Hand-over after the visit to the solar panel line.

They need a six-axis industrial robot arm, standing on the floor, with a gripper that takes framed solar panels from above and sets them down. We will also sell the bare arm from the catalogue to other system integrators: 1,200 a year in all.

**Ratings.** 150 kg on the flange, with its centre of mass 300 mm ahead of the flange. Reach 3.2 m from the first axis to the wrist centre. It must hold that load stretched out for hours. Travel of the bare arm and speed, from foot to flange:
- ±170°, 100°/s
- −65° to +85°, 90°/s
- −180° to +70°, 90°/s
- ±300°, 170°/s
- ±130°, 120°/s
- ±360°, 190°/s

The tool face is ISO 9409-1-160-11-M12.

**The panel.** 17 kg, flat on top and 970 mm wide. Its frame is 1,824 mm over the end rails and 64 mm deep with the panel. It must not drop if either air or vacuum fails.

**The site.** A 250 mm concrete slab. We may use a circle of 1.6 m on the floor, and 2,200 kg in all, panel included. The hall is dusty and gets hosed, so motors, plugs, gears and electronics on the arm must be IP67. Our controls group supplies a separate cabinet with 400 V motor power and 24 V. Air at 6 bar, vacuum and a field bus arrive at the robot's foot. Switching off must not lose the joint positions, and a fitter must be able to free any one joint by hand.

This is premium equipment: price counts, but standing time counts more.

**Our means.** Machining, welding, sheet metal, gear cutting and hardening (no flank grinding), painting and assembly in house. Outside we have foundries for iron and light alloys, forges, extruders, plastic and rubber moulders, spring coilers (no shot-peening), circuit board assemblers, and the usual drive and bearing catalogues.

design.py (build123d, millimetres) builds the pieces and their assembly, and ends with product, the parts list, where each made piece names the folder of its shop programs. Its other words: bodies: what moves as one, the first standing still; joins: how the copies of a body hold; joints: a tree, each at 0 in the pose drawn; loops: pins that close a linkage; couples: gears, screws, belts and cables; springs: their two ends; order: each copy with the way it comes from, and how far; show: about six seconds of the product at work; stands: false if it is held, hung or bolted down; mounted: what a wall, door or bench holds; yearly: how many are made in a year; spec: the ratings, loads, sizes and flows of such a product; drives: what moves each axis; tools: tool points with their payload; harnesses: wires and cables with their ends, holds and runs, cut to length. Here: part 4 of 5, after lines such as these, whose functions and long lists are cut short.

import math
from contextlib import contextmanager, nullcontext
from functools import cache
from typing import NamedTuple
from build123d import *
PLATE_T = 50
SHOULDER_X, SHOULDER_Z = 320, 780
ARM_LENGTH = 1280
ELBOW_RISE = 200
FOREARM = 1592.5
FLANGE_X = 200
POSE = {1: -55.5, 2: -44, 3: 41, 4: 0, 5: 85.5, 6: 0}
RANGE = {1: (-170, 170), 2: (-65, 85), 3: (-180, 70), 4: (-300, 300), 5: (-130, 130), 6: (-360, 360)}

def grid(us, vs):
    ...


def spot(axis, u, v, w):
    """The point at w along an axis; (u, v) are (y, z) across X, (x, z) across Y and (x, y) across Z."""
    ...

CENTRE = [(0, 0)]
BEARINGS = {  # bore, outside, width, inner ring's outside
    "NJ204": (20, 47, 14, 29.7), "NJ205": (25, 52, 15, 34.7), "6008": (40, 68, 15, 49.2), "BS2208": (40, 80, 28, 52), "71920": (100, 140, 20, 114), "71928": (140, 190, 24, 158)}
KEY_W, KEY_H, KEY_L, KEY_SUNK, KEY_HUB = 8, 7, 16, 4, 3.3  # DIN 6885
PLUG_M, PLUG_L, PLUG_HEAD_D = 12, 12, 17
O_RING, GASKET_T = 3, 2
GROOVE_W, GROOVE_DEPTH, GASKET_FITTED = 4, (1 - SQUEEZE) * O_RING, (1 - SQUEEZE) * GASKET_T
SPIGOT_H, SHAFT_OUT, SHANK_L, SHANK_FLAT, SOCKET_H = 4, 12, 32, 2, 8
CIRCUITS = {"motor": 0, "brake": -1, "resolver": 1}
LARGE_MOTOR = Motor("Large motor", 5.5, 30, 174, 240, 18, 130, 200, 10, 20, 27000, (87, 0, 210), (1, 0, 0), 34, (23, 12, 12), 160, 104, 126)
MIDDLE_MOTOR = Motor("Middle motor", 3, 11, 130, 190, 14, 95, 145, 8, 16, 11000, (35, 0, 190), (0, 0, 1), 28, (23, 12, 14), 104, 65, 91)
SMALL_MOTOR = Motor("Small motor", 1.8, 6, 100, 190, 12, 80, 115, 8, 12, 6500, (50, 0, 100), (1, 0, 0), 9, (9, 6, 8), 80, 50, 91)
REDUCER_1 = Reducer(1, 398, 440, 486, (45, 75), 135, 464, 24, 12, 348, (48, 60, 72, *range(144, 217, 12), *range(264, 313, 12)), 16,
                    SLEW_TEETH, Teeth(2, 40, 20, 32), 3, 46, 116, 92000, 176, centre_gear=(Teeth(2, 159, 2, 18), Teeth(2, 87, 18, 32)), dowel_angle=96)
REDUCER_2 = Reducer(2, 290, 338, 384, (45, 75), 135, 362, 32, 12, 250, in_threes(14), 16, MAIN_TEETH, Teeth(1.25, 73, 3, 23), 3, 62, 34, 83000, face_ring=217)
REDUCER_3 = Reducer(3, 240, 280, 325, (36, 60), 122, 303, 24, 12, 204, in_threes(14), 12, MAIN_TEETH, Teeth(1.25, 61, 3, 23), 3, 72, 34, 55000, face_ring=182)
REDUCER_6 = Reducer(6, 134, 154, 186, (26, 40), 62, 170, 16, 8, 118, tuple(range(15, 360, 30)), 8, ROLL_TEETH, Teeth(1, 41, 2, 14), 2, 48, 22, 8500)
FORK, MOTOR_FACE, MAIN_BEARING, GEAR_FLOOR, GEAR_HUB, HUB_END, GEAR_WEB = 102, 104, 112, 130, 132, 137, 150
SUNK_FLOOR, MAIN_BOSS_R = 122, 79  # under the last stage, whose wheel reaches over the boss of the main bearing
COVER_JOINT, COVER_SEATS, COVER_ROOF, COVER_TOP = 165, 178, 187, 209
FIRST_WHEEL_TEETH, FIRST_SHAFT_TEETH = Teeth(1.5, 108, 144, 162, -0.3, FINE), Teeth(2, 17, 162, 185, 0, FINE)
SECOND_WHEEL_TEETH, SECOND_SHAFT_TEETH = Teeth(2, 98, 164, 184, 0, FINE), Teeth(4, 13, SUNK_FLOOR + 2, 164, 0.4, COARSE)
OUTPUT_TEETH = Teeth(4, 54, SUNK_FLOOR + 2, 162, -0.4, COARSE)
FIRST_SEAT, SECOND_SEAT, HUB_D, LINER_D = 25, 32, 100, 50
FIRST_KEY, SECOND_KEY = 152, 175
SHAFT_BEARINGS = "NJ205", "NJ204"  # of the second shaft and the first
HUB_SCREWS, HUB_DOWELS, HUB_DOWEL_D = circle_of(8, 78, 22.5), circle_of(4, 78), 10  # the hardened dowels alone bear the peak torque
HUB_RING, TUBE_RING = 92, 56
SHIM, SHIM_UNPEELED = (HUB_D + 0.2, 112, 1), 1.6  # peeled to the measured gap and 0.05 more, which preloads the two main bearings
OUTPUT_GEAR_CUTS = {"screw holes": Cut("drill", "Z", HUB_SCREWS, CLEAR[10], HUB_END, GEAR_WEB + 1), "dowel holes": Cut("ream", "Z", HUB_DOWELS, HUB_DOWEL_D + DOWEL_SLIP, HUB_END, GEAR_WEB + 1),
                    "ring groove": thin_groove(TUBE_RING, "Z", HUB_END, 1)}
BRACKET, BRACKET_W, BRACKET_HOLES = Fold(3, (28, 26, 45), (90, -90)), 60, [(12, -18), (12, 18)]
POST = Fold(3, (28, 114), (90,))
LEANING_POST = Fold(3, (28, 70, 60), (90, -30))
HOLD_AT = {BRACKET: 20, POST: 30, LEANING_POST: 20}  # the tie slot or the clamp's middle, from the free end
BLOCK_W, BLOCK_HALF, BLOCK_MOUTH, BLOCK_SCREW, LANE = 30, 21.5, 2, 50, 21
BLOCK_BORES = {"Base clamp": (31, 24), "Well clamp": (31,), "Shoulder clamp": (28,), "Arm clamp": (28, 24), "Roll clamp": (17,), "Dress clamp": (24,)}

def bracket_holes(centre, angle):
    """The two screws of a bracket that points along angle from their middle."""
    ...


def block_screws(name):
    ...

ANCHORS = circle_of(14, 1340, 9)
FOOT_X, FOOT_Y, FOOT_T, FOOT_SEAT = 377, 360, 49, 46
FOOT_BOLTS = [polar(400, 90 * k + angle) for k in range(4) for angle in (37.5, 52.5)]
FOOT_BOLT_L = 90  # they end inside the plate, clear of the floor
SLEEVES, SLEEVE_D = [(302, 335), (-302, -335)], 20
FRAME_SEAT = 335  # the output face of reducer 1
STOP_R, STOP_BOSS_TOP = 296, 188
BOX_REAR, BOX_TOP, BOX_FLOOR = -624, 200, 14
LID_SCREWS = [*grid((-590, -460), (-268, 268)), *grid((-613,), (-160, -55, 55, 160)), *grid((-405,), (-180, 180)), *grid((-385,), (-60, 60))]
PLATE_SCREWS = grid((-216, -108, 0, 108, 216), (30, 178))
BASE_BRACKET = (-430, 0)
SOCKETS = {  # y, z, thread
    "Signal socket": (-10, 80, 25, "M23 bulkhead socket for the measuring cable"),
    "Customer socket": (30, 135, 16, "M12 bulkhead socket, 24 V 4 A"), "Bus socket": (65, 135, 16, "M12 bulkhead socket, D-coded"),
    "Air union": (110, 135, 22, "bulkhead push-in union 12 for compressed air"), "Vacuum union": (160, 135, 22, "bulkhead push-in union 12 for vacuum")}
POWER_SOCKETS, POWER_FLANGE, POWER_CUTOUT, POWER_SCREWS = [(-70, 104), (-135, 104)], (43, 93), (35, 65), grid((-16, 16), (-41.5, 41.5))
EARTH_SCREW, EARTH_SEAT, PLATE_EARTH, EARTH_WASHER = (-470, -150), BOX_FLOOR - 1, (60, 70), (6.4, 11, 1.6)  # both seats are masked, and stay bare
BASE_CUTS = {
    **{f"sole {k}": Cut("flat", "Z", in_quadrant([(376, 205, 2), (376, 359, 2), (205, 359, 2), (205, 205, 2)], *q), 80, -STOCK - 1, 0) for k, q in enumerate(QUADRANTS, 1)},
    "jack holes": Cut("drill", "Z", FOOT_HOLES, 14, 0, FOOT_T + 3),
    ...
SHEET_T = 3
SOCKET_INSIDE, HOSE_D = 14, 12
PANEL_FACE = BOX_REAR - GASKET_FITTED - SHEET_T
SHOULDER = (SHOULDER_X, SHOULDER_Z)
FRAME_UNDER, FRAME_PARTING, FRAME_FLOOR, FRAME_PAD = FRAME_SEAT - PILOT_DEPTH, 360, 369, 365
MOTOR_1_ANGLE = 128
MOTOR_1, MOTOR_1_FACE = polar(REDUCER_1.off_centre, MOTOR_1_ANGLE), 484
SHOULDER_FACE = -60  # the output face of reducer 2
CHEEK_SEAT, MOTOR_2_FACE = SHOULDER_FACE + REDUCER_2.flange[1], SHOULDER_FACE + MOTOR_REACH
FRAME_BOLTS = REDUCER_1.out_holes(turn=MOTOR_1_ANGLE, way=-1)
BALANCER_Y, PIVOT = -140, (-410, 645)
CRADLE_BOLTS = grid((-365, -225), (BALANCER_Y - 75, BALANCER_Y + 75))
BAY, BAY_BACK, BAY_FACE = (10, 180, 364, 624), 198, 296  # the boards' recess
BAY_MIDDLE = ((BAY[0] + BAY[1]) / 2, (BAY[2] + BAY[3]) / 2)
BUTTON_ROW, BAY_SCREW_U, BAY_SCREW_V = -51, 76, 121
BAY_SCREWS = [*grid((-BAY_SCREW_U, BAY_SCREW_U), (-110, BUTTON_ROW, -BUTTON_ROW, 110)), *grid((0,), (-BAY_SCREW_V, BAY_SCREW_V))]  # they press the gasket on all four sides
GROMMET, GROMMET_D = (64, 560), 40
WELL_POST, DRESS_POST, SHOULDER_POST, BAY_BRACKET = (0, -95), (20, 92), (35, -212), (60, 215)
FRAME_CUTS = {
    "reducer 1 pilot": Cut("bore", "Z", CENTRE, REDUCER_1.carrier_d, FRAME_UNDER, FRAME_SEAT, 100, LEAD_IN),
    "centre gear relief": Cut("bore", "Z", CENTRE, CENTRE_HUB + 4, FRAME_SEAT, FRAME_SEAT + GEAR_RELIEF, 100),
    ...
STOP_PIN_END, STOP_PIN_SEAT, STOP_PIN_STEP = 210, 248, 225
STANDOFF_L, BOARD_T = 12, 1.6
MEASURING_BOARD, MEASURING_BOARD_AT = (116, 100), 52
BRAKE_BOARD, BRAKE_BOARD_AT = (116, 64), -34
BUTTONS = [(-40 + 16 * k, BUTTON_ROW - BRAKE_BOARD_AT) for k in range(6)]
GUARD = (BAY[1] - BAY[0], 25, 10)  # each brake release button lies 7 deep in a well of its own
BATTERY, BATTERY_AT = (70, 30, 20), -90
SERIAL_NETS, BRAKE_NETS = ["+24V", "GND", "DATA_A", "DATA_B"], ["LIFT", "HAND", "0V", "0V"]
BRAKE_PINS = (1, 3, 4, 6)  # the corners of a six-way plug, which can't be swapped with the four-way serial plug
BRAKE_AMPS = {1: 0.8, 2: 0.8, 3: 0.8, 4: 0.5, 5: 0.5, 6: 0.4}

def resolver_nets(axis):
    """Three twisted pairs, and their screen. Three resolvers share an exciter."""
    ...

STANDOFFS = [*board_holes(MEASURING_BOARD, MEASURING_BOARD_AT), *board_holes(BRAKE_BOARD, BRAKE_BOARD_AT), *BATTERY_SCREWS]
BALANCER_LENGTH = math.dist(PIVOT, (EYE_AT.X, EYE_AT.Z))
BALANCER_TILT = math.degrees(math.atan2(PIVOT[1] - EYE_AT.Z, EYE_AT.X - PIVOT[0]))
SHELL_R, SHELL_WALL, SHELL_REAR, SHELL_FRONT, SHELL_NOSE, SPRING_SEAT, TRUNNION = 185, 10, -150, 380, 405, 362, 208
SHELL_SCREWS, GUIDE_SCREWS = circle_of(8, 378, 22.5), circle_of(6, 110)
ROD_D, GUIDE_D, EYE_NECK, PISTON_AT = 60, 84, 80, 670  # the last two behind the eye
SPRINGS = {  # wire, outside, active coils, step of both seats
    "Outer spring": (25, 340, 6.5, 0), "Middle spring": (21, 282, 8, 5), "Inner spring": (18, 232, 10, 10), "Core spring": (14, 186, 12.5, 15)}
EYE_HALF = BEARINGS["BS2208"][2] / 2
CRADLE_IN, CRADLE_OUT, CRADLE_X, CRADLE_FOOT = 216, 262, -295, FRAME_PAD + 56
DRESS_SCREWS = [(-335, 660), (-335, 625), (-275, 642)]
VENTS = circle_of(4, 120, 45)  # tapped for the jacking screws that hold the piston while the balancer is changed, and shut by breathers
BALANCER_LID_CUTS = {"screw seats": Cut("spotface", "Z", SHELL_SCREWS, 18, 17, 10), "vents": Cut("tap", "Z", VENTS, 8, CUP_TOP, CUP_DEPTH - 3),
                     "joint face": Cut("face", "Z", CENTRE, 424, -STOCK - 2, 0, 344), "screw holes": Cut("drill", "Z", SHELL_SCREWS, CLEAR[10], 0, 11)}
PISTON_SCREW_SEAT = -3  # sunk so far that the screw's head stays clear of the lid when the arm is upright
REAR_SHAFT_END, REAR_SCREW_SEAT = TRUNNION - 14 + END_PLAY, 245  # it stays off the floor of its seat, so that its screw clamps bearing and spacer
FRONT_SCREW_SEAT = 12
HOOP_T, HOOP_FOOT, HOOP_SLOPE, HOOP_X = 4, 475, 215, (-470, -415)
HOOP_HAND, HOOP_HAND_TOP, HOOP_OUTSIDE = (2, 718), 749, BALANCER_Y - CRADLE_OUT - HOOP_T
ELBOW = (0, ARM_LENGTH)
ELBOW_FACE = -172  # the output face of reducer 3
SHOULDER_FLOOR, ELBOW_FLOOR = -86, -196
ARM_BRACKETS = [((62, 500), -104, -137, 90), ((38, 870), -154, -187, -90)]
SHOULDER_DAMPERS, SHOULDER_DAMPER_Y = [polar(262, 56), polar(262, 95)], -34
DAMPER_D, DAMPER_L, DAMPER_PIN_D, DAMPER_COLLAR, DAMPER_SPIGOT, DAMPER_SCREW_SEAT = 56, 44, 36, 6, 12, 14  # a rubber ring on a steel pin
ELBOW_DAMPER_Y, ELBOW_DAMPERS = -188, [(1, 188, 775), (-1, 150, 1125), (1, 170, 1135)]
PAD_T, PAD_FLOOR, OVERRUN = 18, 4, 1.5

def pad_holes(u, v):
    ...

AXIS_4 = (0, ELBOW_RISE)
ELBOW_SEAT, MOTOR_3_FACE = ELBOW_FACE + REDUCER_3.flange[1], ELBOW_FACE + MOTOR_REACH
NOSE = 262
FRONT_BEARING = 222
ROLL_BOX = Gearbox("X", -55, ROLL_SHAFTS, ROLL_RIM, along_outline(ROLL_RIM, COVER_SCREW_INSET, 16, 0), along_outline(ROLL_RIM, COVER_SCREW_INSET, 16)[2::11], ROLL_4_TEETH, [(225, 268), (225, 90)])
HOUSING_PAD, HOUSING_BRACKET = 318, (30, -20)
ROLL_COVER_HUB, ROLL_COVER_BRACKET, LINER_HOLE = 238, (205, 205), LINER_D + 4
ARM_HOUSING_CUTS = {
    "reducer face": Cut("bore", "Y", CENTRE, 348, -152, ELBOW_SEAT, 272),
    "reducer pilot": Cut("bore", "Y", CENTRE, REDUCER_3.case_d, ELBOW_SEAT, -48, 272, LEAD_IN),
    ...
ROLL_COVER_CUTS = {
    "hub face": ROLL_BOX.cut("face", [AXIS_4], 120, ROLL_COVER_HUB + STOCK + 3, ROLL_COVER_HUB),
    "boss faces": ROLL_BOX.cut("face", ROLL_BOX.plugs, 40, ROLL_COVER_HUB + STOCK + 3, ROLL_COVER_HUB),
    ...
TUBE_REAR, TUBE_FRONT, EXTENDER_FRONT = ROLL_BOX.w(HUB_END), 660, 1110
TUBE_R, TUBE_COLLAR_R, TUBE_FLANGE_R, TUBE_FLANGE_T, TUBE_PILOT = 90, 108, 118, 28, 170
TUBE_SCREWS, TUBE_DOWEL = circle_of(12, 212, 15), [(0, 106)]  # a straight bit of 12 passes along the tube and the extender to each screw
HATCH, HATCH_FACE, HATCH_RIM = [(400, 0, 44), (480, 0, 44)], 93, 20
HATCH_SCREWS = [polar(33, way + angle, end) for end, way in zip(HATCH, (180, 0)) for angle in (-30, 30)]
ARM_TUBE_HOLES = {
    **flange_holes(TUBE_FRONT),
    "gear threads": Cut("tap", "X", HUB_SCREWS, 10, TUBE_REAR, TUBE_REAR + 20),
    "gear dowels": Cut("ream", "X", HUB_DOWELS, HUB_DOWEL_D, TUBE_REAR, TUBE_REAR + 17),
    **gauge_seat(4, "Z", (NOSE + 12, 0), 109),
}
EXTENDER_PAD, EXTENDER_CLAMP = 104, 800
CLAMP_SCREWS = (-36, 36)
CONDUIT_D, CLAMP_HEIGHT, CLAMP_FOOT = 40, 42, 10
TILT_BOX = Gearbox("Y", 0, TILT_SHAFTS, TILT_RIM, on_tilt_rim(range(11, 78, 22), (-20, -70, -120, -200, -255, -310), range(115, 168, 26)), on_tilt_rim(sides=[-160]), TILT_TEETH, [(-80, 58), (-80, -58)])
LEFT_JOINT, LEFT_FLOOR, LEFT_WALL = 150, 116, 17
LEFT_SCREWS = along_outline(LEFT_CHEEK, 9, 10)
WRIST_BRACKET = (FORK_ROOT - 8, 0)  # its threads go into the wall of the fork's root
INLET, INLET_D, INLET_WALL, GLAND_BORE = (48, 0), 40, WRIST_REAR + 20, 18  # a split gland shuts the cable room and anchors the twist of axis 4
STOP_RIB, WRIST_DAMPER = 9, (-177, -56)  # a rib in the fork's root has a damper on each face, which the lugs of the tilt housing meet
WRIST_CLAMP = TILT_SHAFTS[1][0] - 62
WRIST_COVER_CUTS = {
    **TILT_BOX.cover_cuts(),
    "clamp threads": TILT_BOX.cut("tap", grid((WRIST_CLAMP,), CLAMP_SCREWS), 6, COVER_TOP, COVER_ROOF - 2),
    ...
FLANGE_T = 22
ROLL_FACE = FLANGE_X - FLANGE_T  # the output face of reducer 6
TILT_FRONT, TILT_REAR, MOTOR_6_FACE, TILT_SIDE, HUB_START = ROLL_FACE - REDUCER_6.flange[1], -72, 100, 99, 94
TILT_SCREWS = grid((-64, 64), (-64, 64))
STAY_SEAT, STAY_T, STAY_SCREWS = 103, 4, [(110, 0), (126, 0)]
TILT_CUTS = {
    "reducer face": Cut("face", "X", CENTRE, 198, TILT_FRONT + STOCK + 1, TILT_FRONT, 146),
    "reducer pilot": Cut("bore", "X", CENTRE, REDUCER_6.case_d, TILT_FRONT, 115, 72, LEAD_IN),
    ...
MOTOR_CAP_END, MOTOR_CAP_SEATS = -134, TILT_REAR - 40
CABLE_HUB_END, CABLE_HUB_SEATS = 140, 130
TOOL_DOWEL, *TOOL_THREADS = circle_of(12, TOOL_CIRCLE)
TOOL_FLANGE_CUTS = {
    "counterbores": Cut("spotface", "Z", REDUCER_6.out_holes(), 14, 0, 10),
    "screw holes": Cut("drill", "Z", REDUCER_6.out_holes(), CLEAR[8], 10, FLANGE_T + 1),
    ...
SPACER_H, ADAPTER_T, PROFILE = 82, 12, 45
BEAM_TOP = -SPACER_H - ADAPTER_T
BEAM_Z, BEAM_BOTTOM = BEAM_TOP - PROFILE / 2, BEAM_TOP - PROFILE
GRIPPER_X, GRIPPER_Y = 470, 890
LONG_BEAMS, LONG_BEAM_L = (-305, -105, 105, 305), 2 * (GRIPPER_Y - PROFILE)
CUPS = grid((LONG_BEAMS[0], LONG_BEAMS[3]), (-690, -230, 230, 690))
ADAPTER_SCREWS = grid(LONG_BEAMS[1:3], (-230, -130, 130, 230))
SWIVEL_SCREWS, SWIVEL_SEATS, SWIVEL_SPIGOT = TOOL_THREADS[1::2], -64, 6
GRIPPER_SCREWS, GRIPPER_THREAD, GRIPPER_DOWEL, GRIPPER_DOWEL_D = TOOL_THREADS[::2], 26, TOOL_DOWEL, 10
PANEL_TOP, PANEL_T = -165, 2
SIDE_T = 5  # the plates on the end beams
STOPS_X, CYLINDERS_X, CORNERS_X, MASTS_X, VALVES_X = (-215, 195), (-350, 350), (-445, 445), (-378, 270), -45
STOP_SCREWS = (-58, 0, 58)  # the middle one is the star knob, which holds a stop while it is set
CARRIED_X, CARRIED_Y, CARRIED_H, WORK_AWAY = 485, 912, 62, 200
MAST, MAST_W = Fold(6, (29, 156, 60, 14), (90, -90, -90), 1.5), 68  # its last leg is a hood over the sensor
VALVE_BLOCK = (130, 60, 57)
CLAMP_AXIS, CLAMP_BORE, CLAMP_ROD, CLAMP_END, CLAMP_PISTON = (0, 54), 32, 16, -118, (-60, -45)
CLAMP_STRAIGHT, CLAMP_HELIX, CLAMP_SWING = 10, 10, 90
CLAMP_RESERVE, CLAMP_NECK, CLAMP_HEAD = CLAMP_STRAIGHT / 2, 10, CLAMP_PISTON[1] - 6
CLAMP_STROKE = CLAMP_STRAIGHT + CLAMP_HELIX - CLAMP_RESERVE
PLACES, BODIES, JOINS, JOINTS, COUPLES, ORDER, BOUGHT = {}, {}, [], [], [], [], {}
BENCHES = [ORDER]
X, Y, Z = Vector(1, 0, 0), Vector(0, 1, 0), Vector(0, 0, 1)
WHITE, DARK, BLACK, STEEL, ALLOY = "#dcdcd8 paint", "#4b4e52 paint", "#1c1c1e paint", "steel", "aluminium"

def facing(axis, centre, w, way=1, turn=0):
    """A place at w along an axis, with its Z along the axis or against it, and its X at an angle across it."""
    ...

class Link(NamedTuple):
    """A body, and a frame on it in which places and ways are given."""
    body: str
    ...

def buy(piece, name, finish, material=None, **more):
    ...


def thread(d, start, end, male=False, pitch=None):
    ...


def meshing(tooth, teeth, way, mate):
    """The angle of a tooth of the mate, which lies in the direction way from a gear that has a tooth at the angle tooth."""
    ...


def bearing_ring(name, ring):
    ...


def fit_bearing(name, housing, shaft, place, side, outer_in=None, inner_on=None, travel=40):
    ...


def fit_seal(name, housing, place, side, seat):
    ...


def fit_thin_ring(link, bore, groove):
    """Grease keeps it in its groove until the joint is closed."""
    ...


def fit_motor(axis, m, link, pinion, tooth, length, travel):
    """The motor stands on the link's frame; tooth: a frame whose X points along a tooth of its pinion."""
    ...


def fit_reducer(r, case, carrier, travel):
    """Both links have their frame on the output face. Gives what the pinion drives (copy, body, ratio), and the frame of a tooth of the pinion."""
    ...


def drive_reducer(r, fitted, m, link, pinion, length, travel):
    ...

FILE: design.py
def fit_gears(axis, box, link, housing, output, turn, screw_length):
    """The output gear and the two shafts of a gearbox. Gives the first wheel, and the frame of a tooth of the pinion."""
    def shaft(k, body, angle):
        return link.at(facing(box.axis, box.shafts[k], box.zero, -1, angle), body)

    def way(k):
        return math.degrees(math.atan2(*(b - a for a, b in zip(box.shafts[k - 1][::-1], box.shafts[k][::-1]))))

    hub = shaft(0, output.body, turn)
    hub.put(buy("Preload shim", f"laminated peel shim {HUB_D}x{SHIM[1]}, {SHIM_UNPEELED} thick before peeling", STEEL, "steel DC01"), Pos(0, 0, GEAR_HUB), Z * 40)
    under_the_gear = len(BENCHES[-1])
    with hub.group("output gear 4", Z * 40) if axis == 4 else nullcontext():
        driven, teeth, drive = hub.put("Output gear", come=Z * 40), OUTPUT_TEETH, f"axis {axis}"
        if axis == 4:  # the hub of axis 5 is solid, and needs no liner and no ring here
            hub.put("Arm liner", come=Z * 50, pressed=driven)
            fit_thin_ring(hub, TUBE_RING, OUTPUT_GEAR_CUTS["ring groove"])
    hub.screws(10, screw_length, "Z", HUB_SCREWS, GEAR_WEB)
    stages = []
    for k, name, bearing, pinion, wheel, seat, key in ((1, "Second", "NJ205", SECOND_SHAFT_TEETH, SECOND_WHEEL_TEETH, SECOND_SEAT, SECOND_KEY),
                                                       (2, "First", "NJ204", FIRST_SHAFT_TEETH, FIRST_WHEEL_TEETH, FIRST_SEAT, FIRST_KEY)):
        turn = meshing(turn, teeth, way(k), pinion)
        on = shaft(k, f"{name.lower()} shaft {axis}", turn)
        on.hinge(link)
        COUPLES.append({"follows": on.body, "drive": drive, "ratio": teeth.count / pinion.count * (1 if k == 1 else -1), "between": [f"{name} shaft-{axis - 3}", driven]})
        driven, teeth, drive = f"{name} wheel-{axis - 3}", wheel, on.body
        stages.insert(0, (on, name, bearing, seat, key))
    # The roller bearings come apart. The inner rings are pressed on their shafts on the bench, and slide into the outer rings, which keep the rollers.
    for on, name, bearing, seat, key in stages:
        floor, copy = Pos(0, 0, (GEAR_FLOOR if name == "First" else SUNK_FLOOR) - BEARINGS[bearing][2]), f"{name} shaft-{axis - 3}"
        on.at(floor, link.body).put(bearing_ring(bearing, "outer"), come=Z * 16, pressed=housing)
        BENCHES[-1].insert(under_the_gear, BENCHES[-1].pop())
        with on.group(on.body, Z * 60):
            on.put(f"{name} shaft")
            on.put("Key", Pos(seat / 2 - KEY_SUNK, 0, key), X * 10)
            on.put(f"{name} wheel", come=Z * (-50 if name == "First" else 50), pressed=copy)  # shrunk on hot
            for place, side in ((floor, -1), (Pos(0, 0, COVER_ROOF), 1)):
                on.put(bearing_ring(bearing, "inner"), place, Z * side * 16, copy)
    link.dowels(8, 20, box.axis, box.dowels, box.w(COVER_JOINT - 10), -1, housing)
    return driven, shaft(3, link.body, meshing(turn, teeth, way(3), box.pinion)).frame


def fit_gear_cover(piece, box, link):
    """The cover on the bench, with the outer rings of both roller bearings."""
    cover = link.put(piece)
    for shaft, bearing in zip(box.shafts[1:], SHAFT_BEARINGS):
        link.at(facing(box.axis, shaft, box.w(COVER_ROOF), -1)).put(bearing_ring(bearing, "outer"), come=Z * -40, pressed=cover)
    return cover


def close_gearbox(axis, box, link, fitted, cuts, turn, travel):
    wheel, tooth = fitted
    link.screws(8, 25, box.axis, box.holes, box.w(COVER_SEATS), -1)  # the cover locates bearings, so it lies on flange sealant, which isn't drawn
    link.plugs(cuts["oil plug threads"])
    copy = fit_motor(axis, MIDDLE_MOTOR, link.at(facing(box.axis, box.shafts[3], box.w(MOTOR_FACE), 1, turn)), f"Pinion {axis}", tooth, 30, travel)
    COUPLES.append({"follows": f"rotor {axis}", "drive": f"first shaft {axis}", "ratio": -FIRST_WHEEL_TEETH.count / box.pinion.count, "between": [copy, wheel]})


def bracket_foot(link, axis, centre, w, way, angle):
    return link.at(facing(axis, centre, w, way, angle) * Pos(-BRACKET_HOLES[0][0], 0))


def free_leg(foot, fold):
    return foot.at(fold.place(len(fold.angles)) * Pos(fold.legs[-1] - HOLD_AT[fold], 0, fold.t))


def fit_bracket(foot, piece="Cable bracket", fold=BRACKET, then=()):
    """Screws a bracket down. Gives its copy, and the link with its frame at the tie slot or the clamp's seat."""
    copy = foot.put(piece, come=[Z * 15, *then])
    foot.screws(6, 12, "Z", BRACKET_HOLES, fold.t, then=then)
    return copy, free_leg(foot, fold)


def fit_cable_clamp(piece, seat, sheet, thickness, then=()):
    """The clamp stands on the link's frame, and its nuts are clinched in behind the sheet. Gives its outer half, and the link with its frame between the halves."""
    seat.drive_in("Clinch nut", 5, "Z", block_screws(piece), -thickness, -1, sheet)
    joint = seat.at(Pos(0, 0, BLOCK_HALF))
    buy(piece, "half of a rubber-lined cable clamp, bore " + " and ".join(map(str, BLOCK_BORES[piece])), ALLOY, "aluminium 6061-T6")
    come = [Z * 15, *then] if then else Z * 15
    joint.put(piece, Rot(0, 180, 0), come)
    cap = joint.put(piece, come=come)
    joint.screws(6, BLOCK_SCREW, "Z", block_screws(piece), BLOCK_HALF, then=then)
    return cap, joint


MOTORS, TIES = {}, {}
base = Link("base", Pos(0, 0, PLATE_T))
frame = base.at(Rot(0, 0, POSE[1]), "frame")
lower = frame.at(Pos(SHOULDER_X, 0, SHOULDER_Z) * Rot(0, POSE[2], 0), "lower arm")
upper = lower.at(Pos(0, 0, ARM_LENGTH) * Rot(0, POSE[3], 0), "arm housing")
tube = upper.at(Pos(0, 0, ELBOW_RISE) * Rot(POSE[4], 0, 0), "arm tube")
wrist = tube.at(Pos(FOREARM, 0, 0))
tilt = wrist.at(Rot(0, POSE[5], 0), "tilt housing")
hand = tilt.at(Pos(FLANGE_X, 0, 0) * Rot(POSE[6], 0, 0) * Rot(0, -90, 0), "gripper")
balancer = frame.at(Pos(PIVOT[0], BALANCER_Y, PIVOT[1]) * Rot(0, BALANCER_TILT, 0), "balancer")
balancer_rod = balancer.at(Pos(BALANCER_LENGTH, 0, 0), "balancer rod")
CHAIN = [base, frame, lower, upper, tube, tilt, hand]
for number, about in enumerate((Z, Y, Y, X, Y, -Z), 1):
    CHAIN[number].hinge(CHAIN[number - 1], about, f"axis {number}", range=[end - POSE[number] for end in RANGE[number]])

buy("Oil plug", "screw plug M12 with sealing ring", "zinc steel", "steel C45", threads=[thread(PLUG_M, (0, 0, 0), (0, 0, -PLUG_L), True)])
buy("Key", f"parallel key DIN 6885 A {KEY_W}x{KEY_H}x{KEY_L}", STEEL, "steel C45")
buy("Clinch nut", "CLINCH M6", "zinc steel")
SQUEEZED = Pos(0, 0, (GASKET_FITTED - GASKET_T) / 2)


def fit_earth_screw(link, at, seat):
    """It goes in dry, on a serrated washer."""
    link.drive_in(buy("Earth washer", "serrated lock washer DIN 6798 A 6.4", "zinc steel", "spring steel"), 5, "Z", [at], seat, 1)
    link.screws(6, 10, "Z", [at], seat + EARTH_WASHER[2])

def build_base():
    plate = base.put("Floor plate")
    base.drive_in(buy("Anchor washer", "ISO7089 M16", "zinc steel"), 5, "Z", ANCHORS, 0, 1)
    # The anchors go on 160 into the concrete, and are drawn only down to the floor
    base.drive_in(buy("Floor anchor", "concrete anchor M16", "zinc steel", "steel C45"), PLATE_T, "Z", ANCHORS, 3, 1)
    base.put("Guide sleeve", [Pos(*p) for p in SLEEVES], Z * 25, plate)
    casting = base.put("Base", come=Z * 60)
    base.plugs(BASE_CUTS["oil plug threads"])
    fit_seal("115x140x12", base, Pos(0, 0, BASE_CUTS["seal seat"].floor), 1, casting)
    base.drive_in(buy("Foot washer", "ISO7089 M24", "zinc steel"), 8, "Z", FOOT_BOLTS, FOOT_SEAT, 1)
    base.drive_in(buy("Foot bolt", f"ISO4017 M24x{FOOT_BOLT_L}", "zinc steel"), FOOT_BOLT_L, "Z", FOOT_BOLTS, FOOT_SEAT + 4, 1)
    fit_earth_screw(base, EARTH_SCREW, EARTH_SEAT)
    panel = base.at(facing("X", (0, 0), PANEL_FACE))
    panel.put("Plate gasket", Pos(0, 0, SHEET_T) * SQUEEZED, Z * -40)
    with panel.group("connector plate", Z * -40):
        plate = panel.put("Connector plate")
        panel.drive_in("Clinch nut", 5, "Z", [PLATE_EARTH], 0, -1, plate)
        fit_earth_screw(panel, PLATE_EARTH, SHEET_T)
        for socket in (panel.at(Pos(*p)) for p in POWER_SOCKETS):
            socket.put(buy("Power socket", "heavy-duty bulkhead connector 10 B, EMC, with three modules of 4 x 40 A, 830 V", ALLOY, "aluminium A380",
                           threads=[thread(4, (*hole, 0), (*hole, -9)) for hole in POWER_SCREWS]), come=Z * -20)
            socket.screws(4, 10, "Z", POWER_SCREWS, SHEET_T)
        for name, (y, z, d, bought) in SOCKETS.items():
            panel.put(buy(name, bought, "nickel", "brass C360", threads=[thread(d, (0, 0, 0), (0, 0, SOCKET_INSIDE), True, 1.5)]), Pos(y, z), Z * -20)
            panel.put(buy(f"Lock nut M{d}", f"lock nut M{d}x1.5", "nickel", "brass C360", threads=[thread(d, (0, 0, 0), (0, 0, 5), False, 1.5)]), Pos(y, z, SHEET_T), Z * 20)
    panel.screws(6, 16, "Z", PLATE_SCREWS, 0, -1)


def build_frame():
    output = facing("Z", (0, 0), FRAME_SEAT, -1)
    reducer = fit_reducer(REDUCER_1, base.at(output), frame.at(Rot(0, 0, MOTOR_1_ANGLE) * output), 110)
    with frame.group("frame", Z * 180):
        casting = frame.put("Turning frame")
        frame.put("Base liner", come=[Z * 235, Vector(-500, -200, 0)], pressed=casting)
        frame.put("Stop pin", Pos(STOP_R, 0), Z * -25)
        frame.screws(16, 180, "Z", [(STOP_R, 0)], STOP_PIN_SEAT, -1)
    frame.screws(16, 60, "Z", FRAME_BOLTS[:3], FRAME_PAD, then=[Z * 50, Y * -600])
    frame.screws(16, 60, "Z", FRAME_BOLTS[3:], FRAME_PAD, then=[Z * 50, X * -600])
    frame.plugs(FRAME_CUTS["oil plug threads 1"])
    drive_reducer(REDUCER_1, reducer, LARGE_MOTOR, frame.at(facing("Z", MOTOR_1, MOTOR_1_FACE)), "Pinion 1", 40, 180)
    TIES["bay"] = fit_bracket(bracket_foot(frame, "Z", BAY_BRACKET, BAY[3], 1, 90))
    frame.put(buy("Grommet", f"split multi-cable grommet {GROMMET_D}", "black rubber", "rubber EPDM"), facing("Y", GROMMET, BAY_BACK, -1), Y * 20, casting)
    frame.put("Cradle", come=Z * 40)
    frame.screws(16, 80, "Z", CRADLE_BOLTS, CRADLE_FOOT)


def fit_pad(piece, seat):
    seat.put(piece, come=Z * 20)
    seat.screws(6, 12, "Z", pad_holes(0, 0), PAD_FLOOR)


def build_lower_arm():
    reducer = fit_reducer(REDUCER_2, frame.at(facing("Y", SHOULDER, SHOULDER_FACE)), lower.at(facing("Y", (0, 0), SHOULDER_FACE)), 100)
    with lower.group("lower arm", Y * -120):
        lower.put("Lower arm")
        for centre in SHOULDER_DAMPERS:
            post = lower.at(facing("Y", centre, SHOULDER_DAMPER_Y))
            JOINS.append([post.put("Damper pin", come=Z * 20), post.put("Shoulder damper", come=Z * DAMPER_L), "glue"])
        lower.screws(16, 50, "Y", SHOULDER_DAMPERS, SHOULDER_DAMPER_Y + DAMPER_SCREW_SEAT)
        for side, seat, z in ELBOW_DAMPERS:
            fit_pad("Elbow damper", lower.at(facing("X", (ELBOW_DAMPER_Y, z), side * seat, side)))
        balancer_rod.at(Rot(90, 0, 0), lower.body).put("Front sleeve", come=Z * -62)
    lower.screws(16, 50, "Y", REDUCER_2.out_holes(), SHOULDER_FLOOR, -1)
    frame.plugs(FRAME_CUTS["oil plug threads"])
    drive_reducer(REDUCER_2, reducer, LARGE_MOTOR, frame.at(facing("Y", SHOULDER, MOTOR_2_FACE, 1, 180)), "Main pinion", 35, 180)


def build_balancer():
    piston, nose = balancer_rod.at(facing("X", (0, 0), -PISTON_AT)), balancer.at(facing("X", (0, 0), SHELL_NOSE))
    pin = balancer_rod.at(Rot(90, 0, 0), lower.body)
    with balancer.group("balancer", X * -650):
        balancer.put("Balancer shell")
        with nose.group("rod guide", Z * 170):
            guide = nose.put("Rod guide")
            for z, side in ((-160, -1), (-28, 1)):
                nose.put(buy("Guide bush", f"wrapped PTFE bush {ROD_D}x65x40", "bronze", "phosphor bronze"), Pos(0, 0, z), Z * side * 45, guide)
        nose.screws(8, 25, "Z", GUIDE_SCREWS, 12)
        for spring, (*_, step) in reversed(SPRINGS.items()):
            piston.at(Pos(0, 0, step), balancer.body).put(spring, come=Z * -520)
        with piston.group("piston", Z * -720):
            piston.put("Piston")
            piston.put("Piston rod", Pos(0, 0, 16), Z * 20)
            piston.screws(20, 55, "Z", CENTRE, PISTON_SCREW_SEAT, -1)
        # A press holds the piston against the springs from here on, and then jacking screws in the lid, until the eye is pinned; these tools aren't drawn
        lid = balancer.at(facing("X", (0, 0), SHELL_REAR, -1))
        lid.put("Balancer lid", come=Z * 60)
        lid.screws(10, 25, "Z", SHELL_SCREWS, 10)
        balancer_rod.drive_in(buy("Eye stud", "ROD M24x60", STEEL), 40, "X", CENTRE, 24 - EYE_NECK, 1)
        eye = balancer_rod.put("Rod eye", Rot(90, 0, 0), X * 30)
        fit_bearing("BS2208", balancer_rod, lower, Rot(90, 0, 0) * Pos(0, 0, -EYE_HALF), 1, eye)
    ORDER[-1]["aside"] = {"Front sleeve-1": frame.way(Y * 12)}
    for side in (-1, 1):
        trunnion = balancer.at(facing("Y", (0, 0), 0, side))
        trunnion.put("Rear spacer", come=Z * 60)
        fit_bearing("BS2208", trunnion.at(Location(), frame.body), balancer, Pos(0, 0, CRADLE_IN + 10), 1, "Cradle-1")
        trunnion.put("Rear shaft", come=Z * 75)
        trunnion.screws(16, 70, "Z", CENTRE, REAR_SCREW_SEAT)
    pin.put("Front shaft", come=Z * 105)
    pin.screws(16, 70, "Z", CENTRE, FRONT_SCREW_SEAT)
    lid.drive_in(buy("Breather", "membrane vent plug M8, IP67", "zinc steel", "steel C45", threads=[thread(8, (0, 0, 0), (0, 0, -8), True)]), 8, "Z", VENTS, BALANCER_LID_CUTS["vents"].top, 1)
    balancer.hinge(frame, Y)
    JOINTS.append({"name": "balancer rod", "type": "slide", "on": balancer.body, "moves": balancer_rod.body, "at": balancer.point(SHELL_NOSE, 0, 0), "axis": balancer.way(X)})
    frame.put("Dress hoop", Location(Plane((0, HOOP_OUTSIDE, HOOP_FOOT), Z, Y)), X * -200)
    for side in (-1, 1):
        frame.screws(8, 16, "Y", DRESS_SCREWS, BALANCER_Y + side * (CRADLE_OUT + HOOP_T), side)
    TIES["hoop hand"] = fit_cable_clamp("Dress clamp", frame.at(facing("Y", HOOP_HAND, HOOP_OUTSIDE, -1)), "Dress hoop-1", HOOP_T)


def fit_conduit_clamp(link, place):
    foot = link.at(place)
    copy = foot.put(buy("Conduit clamp", f"hinged conduit holder {CONDUIT_D}", "black plastic", "PA6"), come=Z * 20)
    foot.screws(6, 20, "Z", grid((0,), CLAMP_SCREWS), CLAMP_FOOT)
    return copy, foot.at(Pos(0, 0, CLAMP_HEIGHT))


def screw_flange(front):
    for y, z in TUBE_SCREWS:
        tube.screws(12, 50, "X", [(y, z)], front - TUBE_FLANGE_T, -1, [Vector(0, y, z)])


def build_upper_arm():
    box, forward = ROLL_BOX, facing("X", AXIS_4, 0)
    rearward = facing("X", AXIS_4, box.zero, -1)
    with upper.group("arm housing", Y * 80):
        housing = upper.put("Arm housing")
        reducer = fit_reducer(REDUCER_3, upper.at(facing("Y", (0, 0), ELBOW_FACE)), lower.at(facing("Y", ELBOW, ELBOW_FACE)), 140)
    lower.screws(12, 45, "Y", REDUCER_3.out_holes(ELBOW), ELBOW_FLOOR, -1)
    upper.plugs(ARM_HOUSING_CUTS["oil plug threads"])
    drive_reducer(REDUCER_3, reducer, LARGE_MOTOR, upper.at(facing("Y", (0, 0), MOTOR_3_FACE)), "Main pinion", 30, 180)
    fit_bearing("71928", upper, tube, forward * Pos(0, 0, FRONT_BEARING), 1, housing, "Arm tube-1", 45)
    fit_seal("170x200x12", upper, facing("X", AXIS_4, NOSE - 1, -1), -1, housing)
    with tube.group("arm tube", X * 475):
        arm = tube.put("Arm tube")
        tube.hard_dowels(ARM_TUBE_HOLES["gear dowels"], 30, arm)
        tube.dowels(8, 20, "X", TUBE_DOWEL, TUBE_FRONT - 10, 1, arm)
    fit_seal("100x120x8", upper, rearward * Pos(0, 0, FORK + 1), 1, housing)
    fit_bearing("71920", upper, tube, rearward * Pos(0, 0, MAIN_BEARING), 1, housing, arm)
    gears = fit_gears(4, box, upper, housing, tube, POSE[4], 30)
    with upper.group("roll cover", X * -80):
        fit_seal("50x68x8", upper, facing("X", AXIS_4, box.w(COVER_ROOF + 8)), 1, fit_gear_cover("Roll cover", box, upper))
    close_gearbox(4, box, upper, gears, ROLL_COVER_CUTS, 90, 65)
    for side, name in ((-1, "Right hatch"), (1, "Left hatch")):
        seat = tube.at(facing("Y", (0, 0), side * HATCH_FACE, side))
        seat.put("Hatch gasket", SQUEEZED, Z * 20)
        seat.put(name, Pos(0, 0, GASKET_FITTED), Z * 20)
        seat.screws(6, 12, "Z", HATCH_SCREWS, GASKET_FITTED + SHEET_T)
    with tube.group("arm extender", X * 30):
        tube.dowels(8, 20, "X", TUBE_DOWEL, EXTENDER_FRONT - 10, 1, tube.put("Arm extender"))
    screw_flange(TUBE_FRONT)


def build_wrist():
    with wrist.group("wrist", X * 140):
        housing = wrist.put("Wrist housing")
        for side in (-1, 1):
            fit_pad("Wrist damper", wrist.at(facing("Z", WRIST_DAMPER, side * STOP_RIB, side)))
        with wrist.group("tilt housing", X * 260):
            casting = tilt.put("Tilt housing")
            for side in ("right", "left"):
                fit_thin_ring(tilt, HUB_RING, TILT_CUTS["ring groove " + side])
            reducer = fit_reducer(REDUCER_6, tilt.at(facing("X", (0, 0), ROLL_FACE, -1)), hand.at(Pos(0, 0, FLANGE_T)), 40)
            drive_reducer(REDUCER_6, reducer, SMALL_MOTOR, tilt.at(facing("X", (0, 0), MOTOR_6_FACE, -1)), "Pinion 6", 25, 260)
            with hand.group("tool flange", Z * -20):
                hand.dowels(12, 24, "Z", [TOOL_DOWEL], 13, -1, hand.put("Tool flange"))
            hand.screws(8, 25, "Z", REDUCER_6.out_holes(), 10, -1)
            hand.plugs(TOOL_FLANGE_CUTS["oil plug thread"])
        for side, hub in ((-1, "Drive hub"), (1, "Cable hub")):
            fit_seal("100x120x8", wrist, facing("Y", (0, 0), side * (FORK + 1), side), 1, housing)
            with tilt.group(hub.lower(), Y * side * 75):
                fit_bearing("71920", wrist, tilt, facing("Y", (0, 0), side * MAIN_BEARING, side), -1, housing, tilt.put(hub, facing("Y", (0, 0), 0, side)))
        tilt.screws(10, 50, "Y", HUB_SCREWS, CABLE_HUB_SEATS)
        tilt.hard_dowels(TILT_CUTS["hub dowels"], 70, casting)
        gears = fit_gears(5, TILT_BOX, wrist, housing, tilt, -POSE[5], 70)
        with wrist.group("wrist cover", Y * -50):
            fit_gear_cover("Wrist cover", TILT_BOX, wrist)
        close_gearbox(5, TILT_BOX, wrist, gears, WRIST_COVER_CUTS, 0, 320)
        TIES["wrist"] = fit_bracket(bracket_foot(wrist, "Y", WRIST_BRACKET, LEFT_FLOOR, 1, 0))
    screw_flange(EXTENDER_FRONT)
    TIES["extender"] = fit_conduit_clamp(tube, facing("Y", (EXTENDER_CLAMP, 0), EXTENDER_PAD))
    TIES["wrist cover"] = fit_conduit_clamp(wrist, facing("Y", (WRIST_CLAMP, 0), -COVER_TOP, -1))


bay = frame.at(facing("Y", BAY_MIDDLE, BAY_FACE + GASKET_FITTED + SHEET_T, -1))


def clamp_harnesses():
    """The harnesses are laid first. Each clamp is closed on its bracket round a marked place of them, which is drawn out for that; then the bracket is screwed home."""
    bay.put("Bay gasket", Pos(0, 0, SHEET_T) * SQUEEZED, Z * -20)
    ahead, reverse, behind = Location(), Rot(0, 0, 180), Pos(0, 0, -POST.t) * Rot(180, 0, 0)
    over_the_tray = [Z * 45, X * 15, Y * -700]
    for name, piece, turn, bracket, fold, link, (axis, centre, w, side, angle), come in (
            ("base", "Base clamp", ahead, "Clamp bracket", BRACKET, base, ("Z", BASE_BRACKET, BOX_FLOOR, 1, 0), [Z * 15, X * -110, Z * 250]),
            ("dress", "Dress clamp", behind, "Cable post", POST, frame, ("Z", DRESS_POST, FRAME_FLOOR, 1, -90), over_the_tray),
            ("well", "Well clamp", behind * Rot(0, 0, -90), "Cable post", POST, frame, ("Z", WELL_POST, FRAME_FLOOR, 1, 0), over_the_tray),
            ("housing", "Arm clamp", reverse, "Clamp bracket", BRACKET, upper, ("Z", HOUSING_BRACKET, HOUSING_PAD, 1, 0), [Z * 15]),
            ("roll cover", "Roll clamp", ahead, "Clamp bracket", BRACKET, upper, ("X", ROLL_COVER_BRACKET, ROLL_BOX.w(COVER_TOP), -1, 180), [X * -15])):
        foot = bracket_foot(link, axis, centre, w, side, angle)
        with link.group(name + " bracket", come):
            TIES[name] = fit_cable_clamp(piece, free_leg(foot, fold).at(turn), foot.put(bracket), fold.t)
        link.screws(6, 12, axis, bracket_holes(centre, angle), w + side * fold.t, side, [spot(axis, 0, 0, side * 100), *come])
    # The shoulder's clamp stands over the screws of its post, so the post goes on first.
    post, seat = fit_bracket(bracket_foot(frame, "Z", SHOULDER_POST, FRAME_FLOOR, 1, -60), "Leaning post", LEANING_POST, [Z * 150, X * 500])
    TIES["shoulder"] = fit_cable_clamp("Shoulder clamp", seat, post, LEANING_POST.t, [X * 120, Vector(170, -200, -300)])
    for k, turn in ((2, reverse), (1, ahead)):
        centre, outside, inside, angle = ARM_BRACKETS[k - 1]
        foot = bracket_foot(lower, "Y", centre, inside, -1, angle)
        with lower.group(f"arm bracket {k}", [Y * (-205 - inside), Vector(50 - centre[0], 0, 440 - centre[1]), Vector(-40, 0, -400), Y * -220]):
            bracket = foot.put("Arm bracket")
            foot.drive_in("Clinch nut", 5, "Z", BRACKET_HOLES, BRACKET.t, 1, bracket)
            TIES[f"arm {k}"] = fit_cable_clamp("Arm clamp", free_leg(foot, BRACKET).at(turn), bracket, BRACKET.t)
        lower.screws(6, 40, "Y", bracket_holes(centre, angle), outside)


def close_covers():
    with bay.group("bay cover", Z * -60):
        cover = bay.put("Bay cover")
        bay.put(buy("Standoff", f"STANDOFF M3x{STANDOFF_L}", "zinc steel"), [Pos(*p) for p in STANDOFFS], Z * -15, cover)
        bay.put(buy("Button cap", "sealing cap for push buttons, 9 mm hole", "black rubber", "silicone"), [Pos(x, y + BRAKE_BOARD_AT) for x, y in BUTTONS], Z * -10, cover)
        bay.put("Measuring board", Pos(0, MEASURING_BOARD_AT, STANDOFF_L), Z * 20)
        bay.put("Brake board", Pos(0, BRAKE_BOARD_AT, STANDOFF_L), Z * 20)
        bay.put(buy("Battery", "lithium battery pack 3.6 V 7.2 Ah with protection, in its holder", "blue plastic", "ABS", grams=70), Pos(0, BATTERY_AT, STANDOFF_L), Z * 25)
        bay.screws(3, 8, "Z", STANDOFFS, STANDOFF_L + BOARD_T)
    bay.screws(6, 16, "Z", [p for p in BAY_SCREWS if p[1] != BUTTON_ROW], 0, -1)
    bay.put("Button guard", Pos(0, BUTTON_ROW, -GUARD[2] / 2), Z * -20)
    bay.screws(6, 25, "Z", [p for p in BAY_SCREWS if p[1] == BUTTON_ROW], -GUARD[2], -1)
    base.put("Lid gasket", Pos(0, 0, BOX_TOP) * SQUEEZED, Z * 40)
    base.put("Base lid", Pos(0, 0, BOX_TOP + GASKET_FITTED), Z * 40)
    base.screws(6, 12, "Z", LID_SCREWS, BOX_TOP + GASKET_FITTED + SHEET_T)
    wrist.put(buy("Wrist gland", f"split multi-cable gland {INLET_D} with strain relief, IP67", "black rubber", "rubber EPDM"), facing("X", INLET, INLET_WALL), [X * 45, Y * 200], "Wrist housing-1")
    wrist.put("Cover gasket", facing("Y", (0, 0), LEFT_JOINT + GASKET_FITTED, -1) * SQUEEZED, Y * 50)
    wrist.put("Cable cover", Pos(0, GASKET_FITTED, 0), Y * 50)
    wrist.screws(6, 25, "Y", LEFT_SCREWS, LEFT_JOINT + GASKET_FITTED + 15)
    tilt.put("Cap gasket", facing("X", (0, 0), TILT_REAR, -1) * SQUEEZED, X * -40)
    tilt.put("Motor cap", Pos(-GASKET_FITTED, 0, 0), X * -40)
    tilt.screws(6, 50, "X", TILT_SCREWS, MOTOR_CAP_SEATS - GASKET_FITTED, -1)


CLAMPS = {f"clamp {k}": place for k, place in enumerate(grid(CYLINDERS_X, (-1, 1)), 1)}


def clamps_at(stroke):
    turn = CLAMP_SWING * max(1 - (CLAMP_STROKE - stroke) / CLAMP_HELIX, 0)
    return {joint: value for name in CLAMPS for joint, value in ((name, stroke), (name + " swing", turn))}


def beam_side(x, side):
    """On the outer face of an end beam, with Y up."""
    return hand.at(facing("Y", (x, BEAM_Z), side * GRIPPER_Y, side, 90 + 90 * side))


def beam_top(x, side, angle=0):
    return hand.at(Pos(x, side * (GRIPPER_Y - PROFILE / 2), BEAM_TOP) * Rot(0, 0, angle))


def screw_beams(beams, side):
    ends = grid(beams, (BEAM_Z,))
    hand.drive_in(buy("Beam washer", "ISO7089 M10", "zinc steel"), 5, "Y", ends, side * GRIPPER_Y, side)
    hand.screws(10, 70, "Y", ends, side * (GRIPPER_Y + 2), side)


def build_gripper():
    swivel = "rotary feed-through for flange 160, two air passages and eight slip rings"
    with hand.group("swivel", Z * -20):
        hub = hand.fit(buy("Swivel hub", swivel, ALLOY, "aluminium 6061-T6", threads=[thread(12, (*at, -SPACER_H), (*at, GRIPPER_THREAD - SPACER_H)) for at in GRIPPER_SCREWS]))
        hand.step([hub, hand.at(Location(), tilt.body).fit(buy("Swivel ring", swivel, ALLOY, "aluminium 6061-T6"))], None)
        hand.dowels(GRIPPER_DOWEL_D, 2 * GRIPPER_DOWEL_D, "Z", [GRIPPER_DOWEL], GRIPPER_DOWEL_D - SPACER_H, -1, hub)
    hand.screws(12, 80, "Z", SWIVEL_SCREWS, SWIVEL_SEATS, -1)
    tilt.put("Swivel stay", Pos(0, 0, STAY_SEAT), Z * 20)
    tilt.screws(6, 12, "Z", STAY_SCREWS, STAY_SEAT + STAY_T)
    with hand.group("gripper", Z * -100):
        hand.put("Adapter plate", Pos(0, 0, BEAM_TOP))
        hand.put("Long beam", [Pos(x, 0, BEAM_Z) for x in LONG_BEAMS[1:3]], Z * -20)
        hand.screws(8, 30, "Z", ADAPTER_SCREWS, -SPACER_H)
        for side in (-1, 1):
            hand.put("End beam", Pos(0, side * (GRIPPER_Y - PROFILE / 2), BEAM_Z), Y * side * 20)
            screw_beams(LONG_BEAMS[1:3], side)
        hand.put("Long beam", [Pos(x, 0, BEAM_Z) for x in LONG_BEAMS[::3]], Z * -50)
        for side in (-1, 1):
            screw_beams(LONG_BEAMS[::3], side)
            for stop in (beam_side(x, side) for x in STOPS_X):
                stop.put("Side stop", come=Z * 20)
                stop.screws(8, 20, "Z", grid(STOP_SCREWS[::2], (0,)), SIDE_T)
                stop.drive_in(buy("Star knob", "star knob DIN 6336 with stud M8x22", "black plastic", "PA6", threads=[thread(8, (0, 0, 0), (0, 0, -22), True)]), 22, "Z", CENTRE, SIDE_T, 1)
            for corner in (beam_side(x, side) for x in CORNERS_X):
                corner.put("Corner plate", come=Z * 20)
                corner.screws(8, 20, "Z", [(-14, 0), (14, 0)], SIDE_T)
        for mast in (beam_top(x, -1, -90).at(Pos(-12, 0)) for x in MASTS_X):
            mast.put("Sensor mast", come=Z * 20)
            mast.screws(8, 20, "Z", grid((12,), (-22, 22)), MAST.t)
            top = mast.at(MAST.place(2) * Pos(35, 0))
            top.put(buy("Sensor", "laser distance sensor 24 V 2 W", "black plastic", "zinc", grams=300, threads=[thread(6, (0, y, 0), (0, y, -12)) for y in (-22, 22)]), come=Z * -50)
            top.screws(6, 16, "Z", [(0, -22), (0, 22)], MAST.t)
        valves = beam_top(VALVES_X, -1)
        valves.put(buy("Valve block", "valve block with air and vacuum valves, vacuum switches and check valves, 24 V 6 W", ALLOY, "aluminium 6061-T6", grams=900), come=Z * 20)
        valves.screws(8, 70, "Z", [(-22, 0), (22, 0)], VALVE_BLOCK[2])
        hand.put(buy("Suction cup", "bellows suction cup 80 with M8 holder", "black rubber", "rubber NBR", grams=90, threads=[thread(8, (0, 0, 0), (0, 0, 18), True)]),
                 [Pos(*p, BEAM_BOTTOM) for p in CUPS], Z * -20)
    hand.screws(12, 35, "Z", GRIPPER_SCREWS, BEAM_TOP, -1)
    swing_clamp = f"pneumatic swing clamp cylinder {CLAMP_BORE}, single-acting"
    for name, (x, side) in CLAMPS.items():
        clamp = beam_side(x, side)
        piston, finger = (clamp.at(Location(), body) for body in (name, name + " swing"))
        unit = [on.fit(buy("Clamp " + part, swing_clamp, ALLOY, "aluminium 6061-T6", grams=grams)) for on, part, grams in ((clamp, "cylinder", 450), (piston, "piston", 30), (finger, "finger", 170))]
        clamp.step(unit, Z * 30)
        clamp.screws(8, 50, "Z", [(-14, 0), (14, 0)], 35)
        line = {"at": clamp.point(CLAMP_AXIS[0], CLAMP_END, CLAMP_AXIS[1]), "axis": clamp.way(-Y)}
        JOINTS.append({"name": name, "type": "slide", "on": hand.body, "moves": name, **line, "range": [-CLAMP_RESERVE, CLAMP_STROKE]})
        # The cylinder's guide pin runs in the rod's groove, and so sets and holds the swing.
        JOINTS.append({"name": finger.body, "type": "hinge", "on": name, "moves": finger.body, **line, "range": [0, CLAMP_SWING], "holds_by": unit[::2],
                       "after": {name: CLAMP_STROKE - CLAMP_HELIX}})
    work = hand.at(Pos(0, 0, PANEL_TOP - PANEL_T), "work")
    work.put(buy("Solar panel", "glass-free solar panel on its frame", "stainless steel", "stainless steel 304", grams=17000, prop=True), come=X * 1100)
    # With the clamps swung open and the cups vented, the work comes straight off the cups.
    JOINTS.append({"name": "set down", "type": "slide", "on": hand.body, "moves": work.body, "at": work.point(0, 0, 0), "axis": work.way(-Z), "range": [0, WORK_AWAY], "loose": True,
                   "after": clamps_at(CLAMP_STROKE)})


for build in (build_base, build_frame, build_lower_arm, build_upper_arm, build_wrist, clamp_harnesses, build_balancer, close_covers, build_gripper):
    build()


# ---------------------------------------------------------------- Wiring
# Free lengths between the ends and holds that a run passes
FREE = {
    "power123 > base": 200, "power456 > base": 235, "signal > base": 180, "earth > base": 205, "plate earth > base": 340, "base > well": 1240,
    "well > branch": 35, "branch > fork": 480, "fork > bay": 195, "fork > bay top": 320, "fork > motor1": 250, "fork > brake1": 270, "fork > resolver1": 270,
    "bay top > motor2": 225, "bay top > brake2": 230, "bay top > resolver2": 235,
    "bay > serial": 210, "bay > resolvers123": 200, "bay > resolvers456": 215, "bay > release": 240, "bay > brakes": 210, "battery > backup": 100,
    "branch > shoulder": 118, "shoulder > arm1": 1035, "arm1 > arm2": 290, "arm2 > housing": 1535, "housing > elbow": 180,
    "elbow > motor3": 445, "elbow > brake3": 425, "elbow > resolver3": 485, "elbow > motor4": 245, "elbow > brake4": 275, "elbow > resolver4": 265,
    "elbow > roll cover": 805, "roll cover > gland": 1680, "gland > wrist": 87,
    "wrist > motor5": 100, "wrist > brake5": 110, "wrist > resolver5": 110, "wrist > motor6": 180, "wrist > brake6": 190, "wrist > resolver6": 190,
    "motor6 > cheek": 454, "brake6 > cheek": 474, "resolver6 > cheek": 439, "cheek > plug": 67,
    "air > box": 280, "vacuum > box": 305, "supply > box": 215, "bus > box": 220, "box > post": 960,
    "post > hoop top": 995, "hoop top > hoop side": 255, "hoop side > hoop hand": 595, "hoop hand > lane1": 980, "lane1 > lane2": 290, "lane2 > ridge": 1550,
    "ridge > extender": 1545, "extender > wrist cover": 935, "wrist cover > hood": 1250,
    "air out > adapter": 240, "vacuum out > adapter": 250, "supply out > adapter": 215, "bus out > adapter": 240, "adapter > beam": 354,
    "beam > air in": 190, "beam > vacuum in": 195, "beam > supply in": 170, "beam > bus in": 180,
    "port1 > outlet": 75, "port2 > outlet": 79, "port3 > outlet": 74, "port4 > outlet": 77, "port5 > outlet": 74, "port6 > outlet": 78,
    "Rear outlet > tie1": 180, "Front outlet > tie1": 270, "Rear outlet > near clamp": 350, "Front outlet > near clamp": 425,
    "tie1 > tie2": 464, "tie1 > cup1": 180, "tie2 > tie3": 464, "tie2 > cup2": 180, "tie3 > tie4": 464, "tie3 > cup3": 180, "tie4 > far clamp": 500,
    "tie4 > cup4": 180, "sensor > mast": 170, "mast > input": 325,
}
MOTOR_WIRE = {1: (4, 18), 2: (4, 18), 3: (4, 18), 4: (1, 6.7), 5: (1, 6.7), 6: (0.75, 3.6)}  # mm2, and the amps of the motor's rated torque, at 1.65 N m each
# For phases, brake and resolver: sealed round plugs on the sockets of motors 1 to 5, and crimp housings on the leads of motor 6, in the wrist's sealed room
ROUND_PLUGS, CRIMP_PLUGS = ("M23 6", "M12 4", "M12 8"), ("Mini-Fit 2x2", "Micro-Fit 2", "Micro-Fit 2x4")
# Pins of U, V, W and PE. The M23 power insert is 5 + PE: its third place is the earth contact, which mates first and is bonded to the shell; 4 and 5 stay empty.
ROUND_PINS, CRIMP_PINS = ("1", "2", "6", "3"), ("1", "2", "3", "4")
PHASES = {"U": "brown", "V": "black", "W": "grey"}
SIGNAL_COLOURS = ["red", "black", "yellow", "blue", "green", "white", "screen"]
INSIDE_PANEL, INLINE_PITCH = PANEL_FACE + SOCKET_INSIDE, 24


def run(*via, half="", **more):
    """Ends and holds by name, with the points that the fitter leads the run through."""
    names = [stop for stop in via if isinstance(stop, str)]
    lengths = {a: FREE.get(f"{half} {a} > {b}") or FREE.get(f"{a} > {b}", 0) for a, b in zip(names, names[1:])}
    return {"via": [word for stop in via for word in ([stop, lengths[stop]] if isinstance(stop, str) and stop in lengths else [stop])], **more}


def end(link, copy, by, at, out, row=None, leaves=None, **more):
    ways = {word: link.way(way) for word, way in (("out", out), ("row", row), ("exit", leaves)) if way is not None}
    return {"on": copy, "by": by, "at": link.point(*at), **ways, **more}


def hold(link, at, along, **by):
    return {**by, "at": link.point(*at), "along": link.way(along.normalized())}


def tie(name, lift, lane=0):
    copy, slot = TIES[name]
    return hold(slot, (0, lane, lift), X, tie=copy)


def clamped(name, lane=0):
    copy, middle = TIES[name]
    return hold(middle, (0, lane, 0), X, by=copy)


def panel_end(name, by):
    return end(base, name + "-1", by, (INSIDE_PANEL, *SOCKETS[name][:2]), X, Y)

def motor_ends(axis, plugs, leaves=None, row=Y, **more):
    link, m, unit = MOTORS[axis]
    out = Vector(m.socket_way)
    return {f"{circuit}{axis}": end(link, unit[0], by, m.socket_at(circuit) + out * SOCKET_H, out, row if leaves is None else out.cross(leaves), leaves, **more)
            for circuit, by in zip(CIRCUITS, plugs)}


def inline_end(circuit, out, mate):
    by = dict(zip(CIRCUITS, CRIMP_PLUGS))[circuit]
    return {"by": by, "body": wrist.body, "at": wrist.point(-255, 160, CIRCUITS[circuit] * INLINE_PITCH), "out": wrist.way(out), "row": wrist.way(Z), "mates": mate}


def motor_runs(axis, *via):
    return [run(*via, f"{circuit}{axis}") for circuit in CIRCUITS]


def motor_cables(axis):
    """The screen of each power cable is clamped all round in the base's EMC connector, and that of each resolver has a pin of its own."""
    (mm2, amps), three, k = MOTOR_WIRE[axis], "123" if axis < 4 else "456", (axis - 1) % 3
    pins = CRIMP_PINS if axis == 6 else ROUND_PINS
    power = [[f"{phase}{axis}", str(4 * k + pin), pins[pin - 1], colour, amps] for pin, (phase, colour) in enumerate(PHASES.items(), 1)]
    resolver = [[net, str(7 * k + pin), str(pin), colour, 0.03 * net.startswith("EXC")] for pin, (net, colour) in enumerate(zip(resolver_nets(axis), SIGNAL_COLOURS), 1)]
    return [{"kind": f"4x{mm2} screened robot cable 600 V", "from": "power" + three, "to": f"motor{axis}", "cores": [*power, ["PE", str(4 * k + 4), pins[3], "green-yellow", 0]]},
            {"kind": "2x0.34 robot cable", "from": "brakes", "to": f"brake{axis}",
             "cores": [[f"BRAKE{axis}", str(axis + 6), "1", "red", BRAKE_AMPS[axis]], ["0V", str(axis), "2", "blue", BRAKE_AMPS[axis]]]},
            {"kind": "3x2x0.14 screened robot cable", "from": "resolvers" + three, "to": f"resolver{axis}", "cores": resolver}]


def robot_harness():
    b, f, lo, up, w = base.point, frame.point, lower.point, upper.point, wrist.point
    brake_amps = sum(BRAKE_AMPS.values())
    boards = {"serial": ("Measuring", "J1"), "resolvers123": ("Measuring", "J2"), "resolvers456": ("Measuring", "J3"), "release": ("Brake", "J1"), "brakes": ("Brake", "J2")}
    power = {name: end(base, f"Power socket-{k}", "heavy-duty", (INSIDE_PANEL, *at), X, Z, amps=40, mm2=6, keyed="coding pins")
             for k, (name, at) in enumerate(zip(("power123", "power456"), POWER_SOCKETS), 1)}
    return {
        "name": "Robot", "after": "Bay gasket-1",
        "ends": {**power, "signal": panel_end("Signal socket", "M23 12"),
                 "earth": end(base, "Screw M6x10-1", "ring M6", (*EARTH_SCREW, EARTH_SEAT), Y, Z),
                 "plate earth": end(base, "Screw M6x10-2", "ring M6", (PANEL_FACE + SHEET_T, *PLATE_EARTH), Y, X),
                 **{name: {"board": f"{board} board-1", "ref": ref, "keyed": "by their number of ways, and the two resolver plugs by labels"} for name, (board, ref) in boards.items()},
                 **motor_ends(1, ROUND_PLUGS, -Z), **motor_ends(2, ROUND_PLUGS), **motor_ends(3, ROUND_PLUGS, -Z), **motor_ends(4, ROUND_PLUGS), **motor_ends(5, ROUND_PLUGS, -X),
                 **{f"{circuit}6": inline_end(circuit, -X, f"Lead of {circuit} 6.plug") for circuit in CIRCUITS}},
        "holds": {"base": clamped("base", -LANE), "well": clamped("well"), "branch": hold(frame, (43.5, -130, 459), Y),
                  "fork": hold(frame, (95, 70, 470), Vector(-0.3, 1, 0.6)), "bay": hold(frame, (GROMMET[0], 212, GROMMET[1]), Y),
                  "bay top": tie("bay", 8), "shoulder": clamped("shoulder"), "arm1": clamped("arm 1", -LANE), "arm2": clamped("arm 2", -LANE), "housing": clamped("housing", -LANE),
                  "elbow": hold(upper, (195, 85, 350), Y), "roll cover": clamped("roll cover"), "gland": hold(wrist, (INLET_WALL - 6, *INLET), X, by="Wrist gland-1"),
                  "wrist": hold(wrist, (-412, 105, 0), Vector(0.6, 1, 0))},
        "runs": [*[run(name, "base", cover="ties") for name in (*power, "signal")], run("earth", b(-470, -70, 40), "base"), run("plate earth", b(-570, 100, 65), "base"),
                 # Under the sump the cables lie loose in half a turn round axis 1, which winds and unwinds with it.
                 run("base", b(-220, -45, 55), b(-110, -165, 50), b(50, -175, 50), b(120, -70, 60), b(45, -20, 115), b(0, -20, 220), f(10, -12, 380), f(38, -25, 440), "well", cover="braid"),
                 run("well", "branch", cover="braid"), run("branch", f(95, -190, 440), f(150, -125, 430), f(125, -20, 430), "fork", cover="ties"),
                 run("fork", f(70, 130, 545), f(64, 180, 560), "bay"), *motor_runs(1, "fork", f(50, 135, 590)),
                 run("fork", f(85, 150, 600), f(65, 195, 665), "bay top"), *motor_runs(2, "bay top", f(62, 335, 700)),
                 # These leads reach their headers with the cover 100 off its seat.
                 *[run("bay", name, cover="ties") for name in boards],
                 run("branch", "shoulder", f(150, -320, 610), lo(10, -300, 30), lo(45, -245, 170), lo(75, -195, 360), "arm1", "arm2",
                     lo(25, -275, 1120), lo(-15, -305, 1280), up(-180, -260, 130), up(-165, -90, 365), up(-40, -8, 380), "housing", up(165, 10, 365), "elbow", cover="sleeve"),
                 *motor_runs(3, "elbow", up(195, 170, 260), up(165, 140, 90)), *motor_runs(4, "elbow", up(195, 195, 300)),
                 run("elbow", up(140, 200, 335), up(-100, 250, 335), up(-245, 290, 345), up(-325, 262, 255), "roll cover", cover="ties"),
                 run("roll cover", up(-335, 85, 203), up(-355, 30, 200), up(-300, 0, 200), up(300, 0, 200), "gland", cover="braid"),
                 run("gland", w(-432, 68, 0), "wrist"), *motor_runs(5, "wrist"), *motor_runs(6, "wrist", w(-360, 162, 0))],
        "wires": [["PE", "power123.13", "earth.1", "6 mm2 green-yellow"], ["PE", "power456.13", "plate earth.1", "6 mm2 green-yellow"]],
        "cables": [*[cable for axis in POSE for cable in motor_cables(axis)],
                   {"kind": "2x2x0.25 screened robot cable", "from": "signal", "to": "serial",
                    "cores": [[net, str(pin), str(pin), colour, 0.3] for pin, (net, colour) in enumerate(zip(SERIAL_NETS, SIGNAL_COLOURS), 1)]},
                   {"kind": "4x0.75 robot cable", "from": "signal", "to": "release",
                    "cores": [[net, str(4 + k), str(pin), colour, brake_amps / BRAKE_NETS.count(net)] for k, (net, pin, colour) in enumerate(zip(BRAKE_NETS, BRAKE_PINS, ("red", "brown", "blue", "black")), 1)]}]}
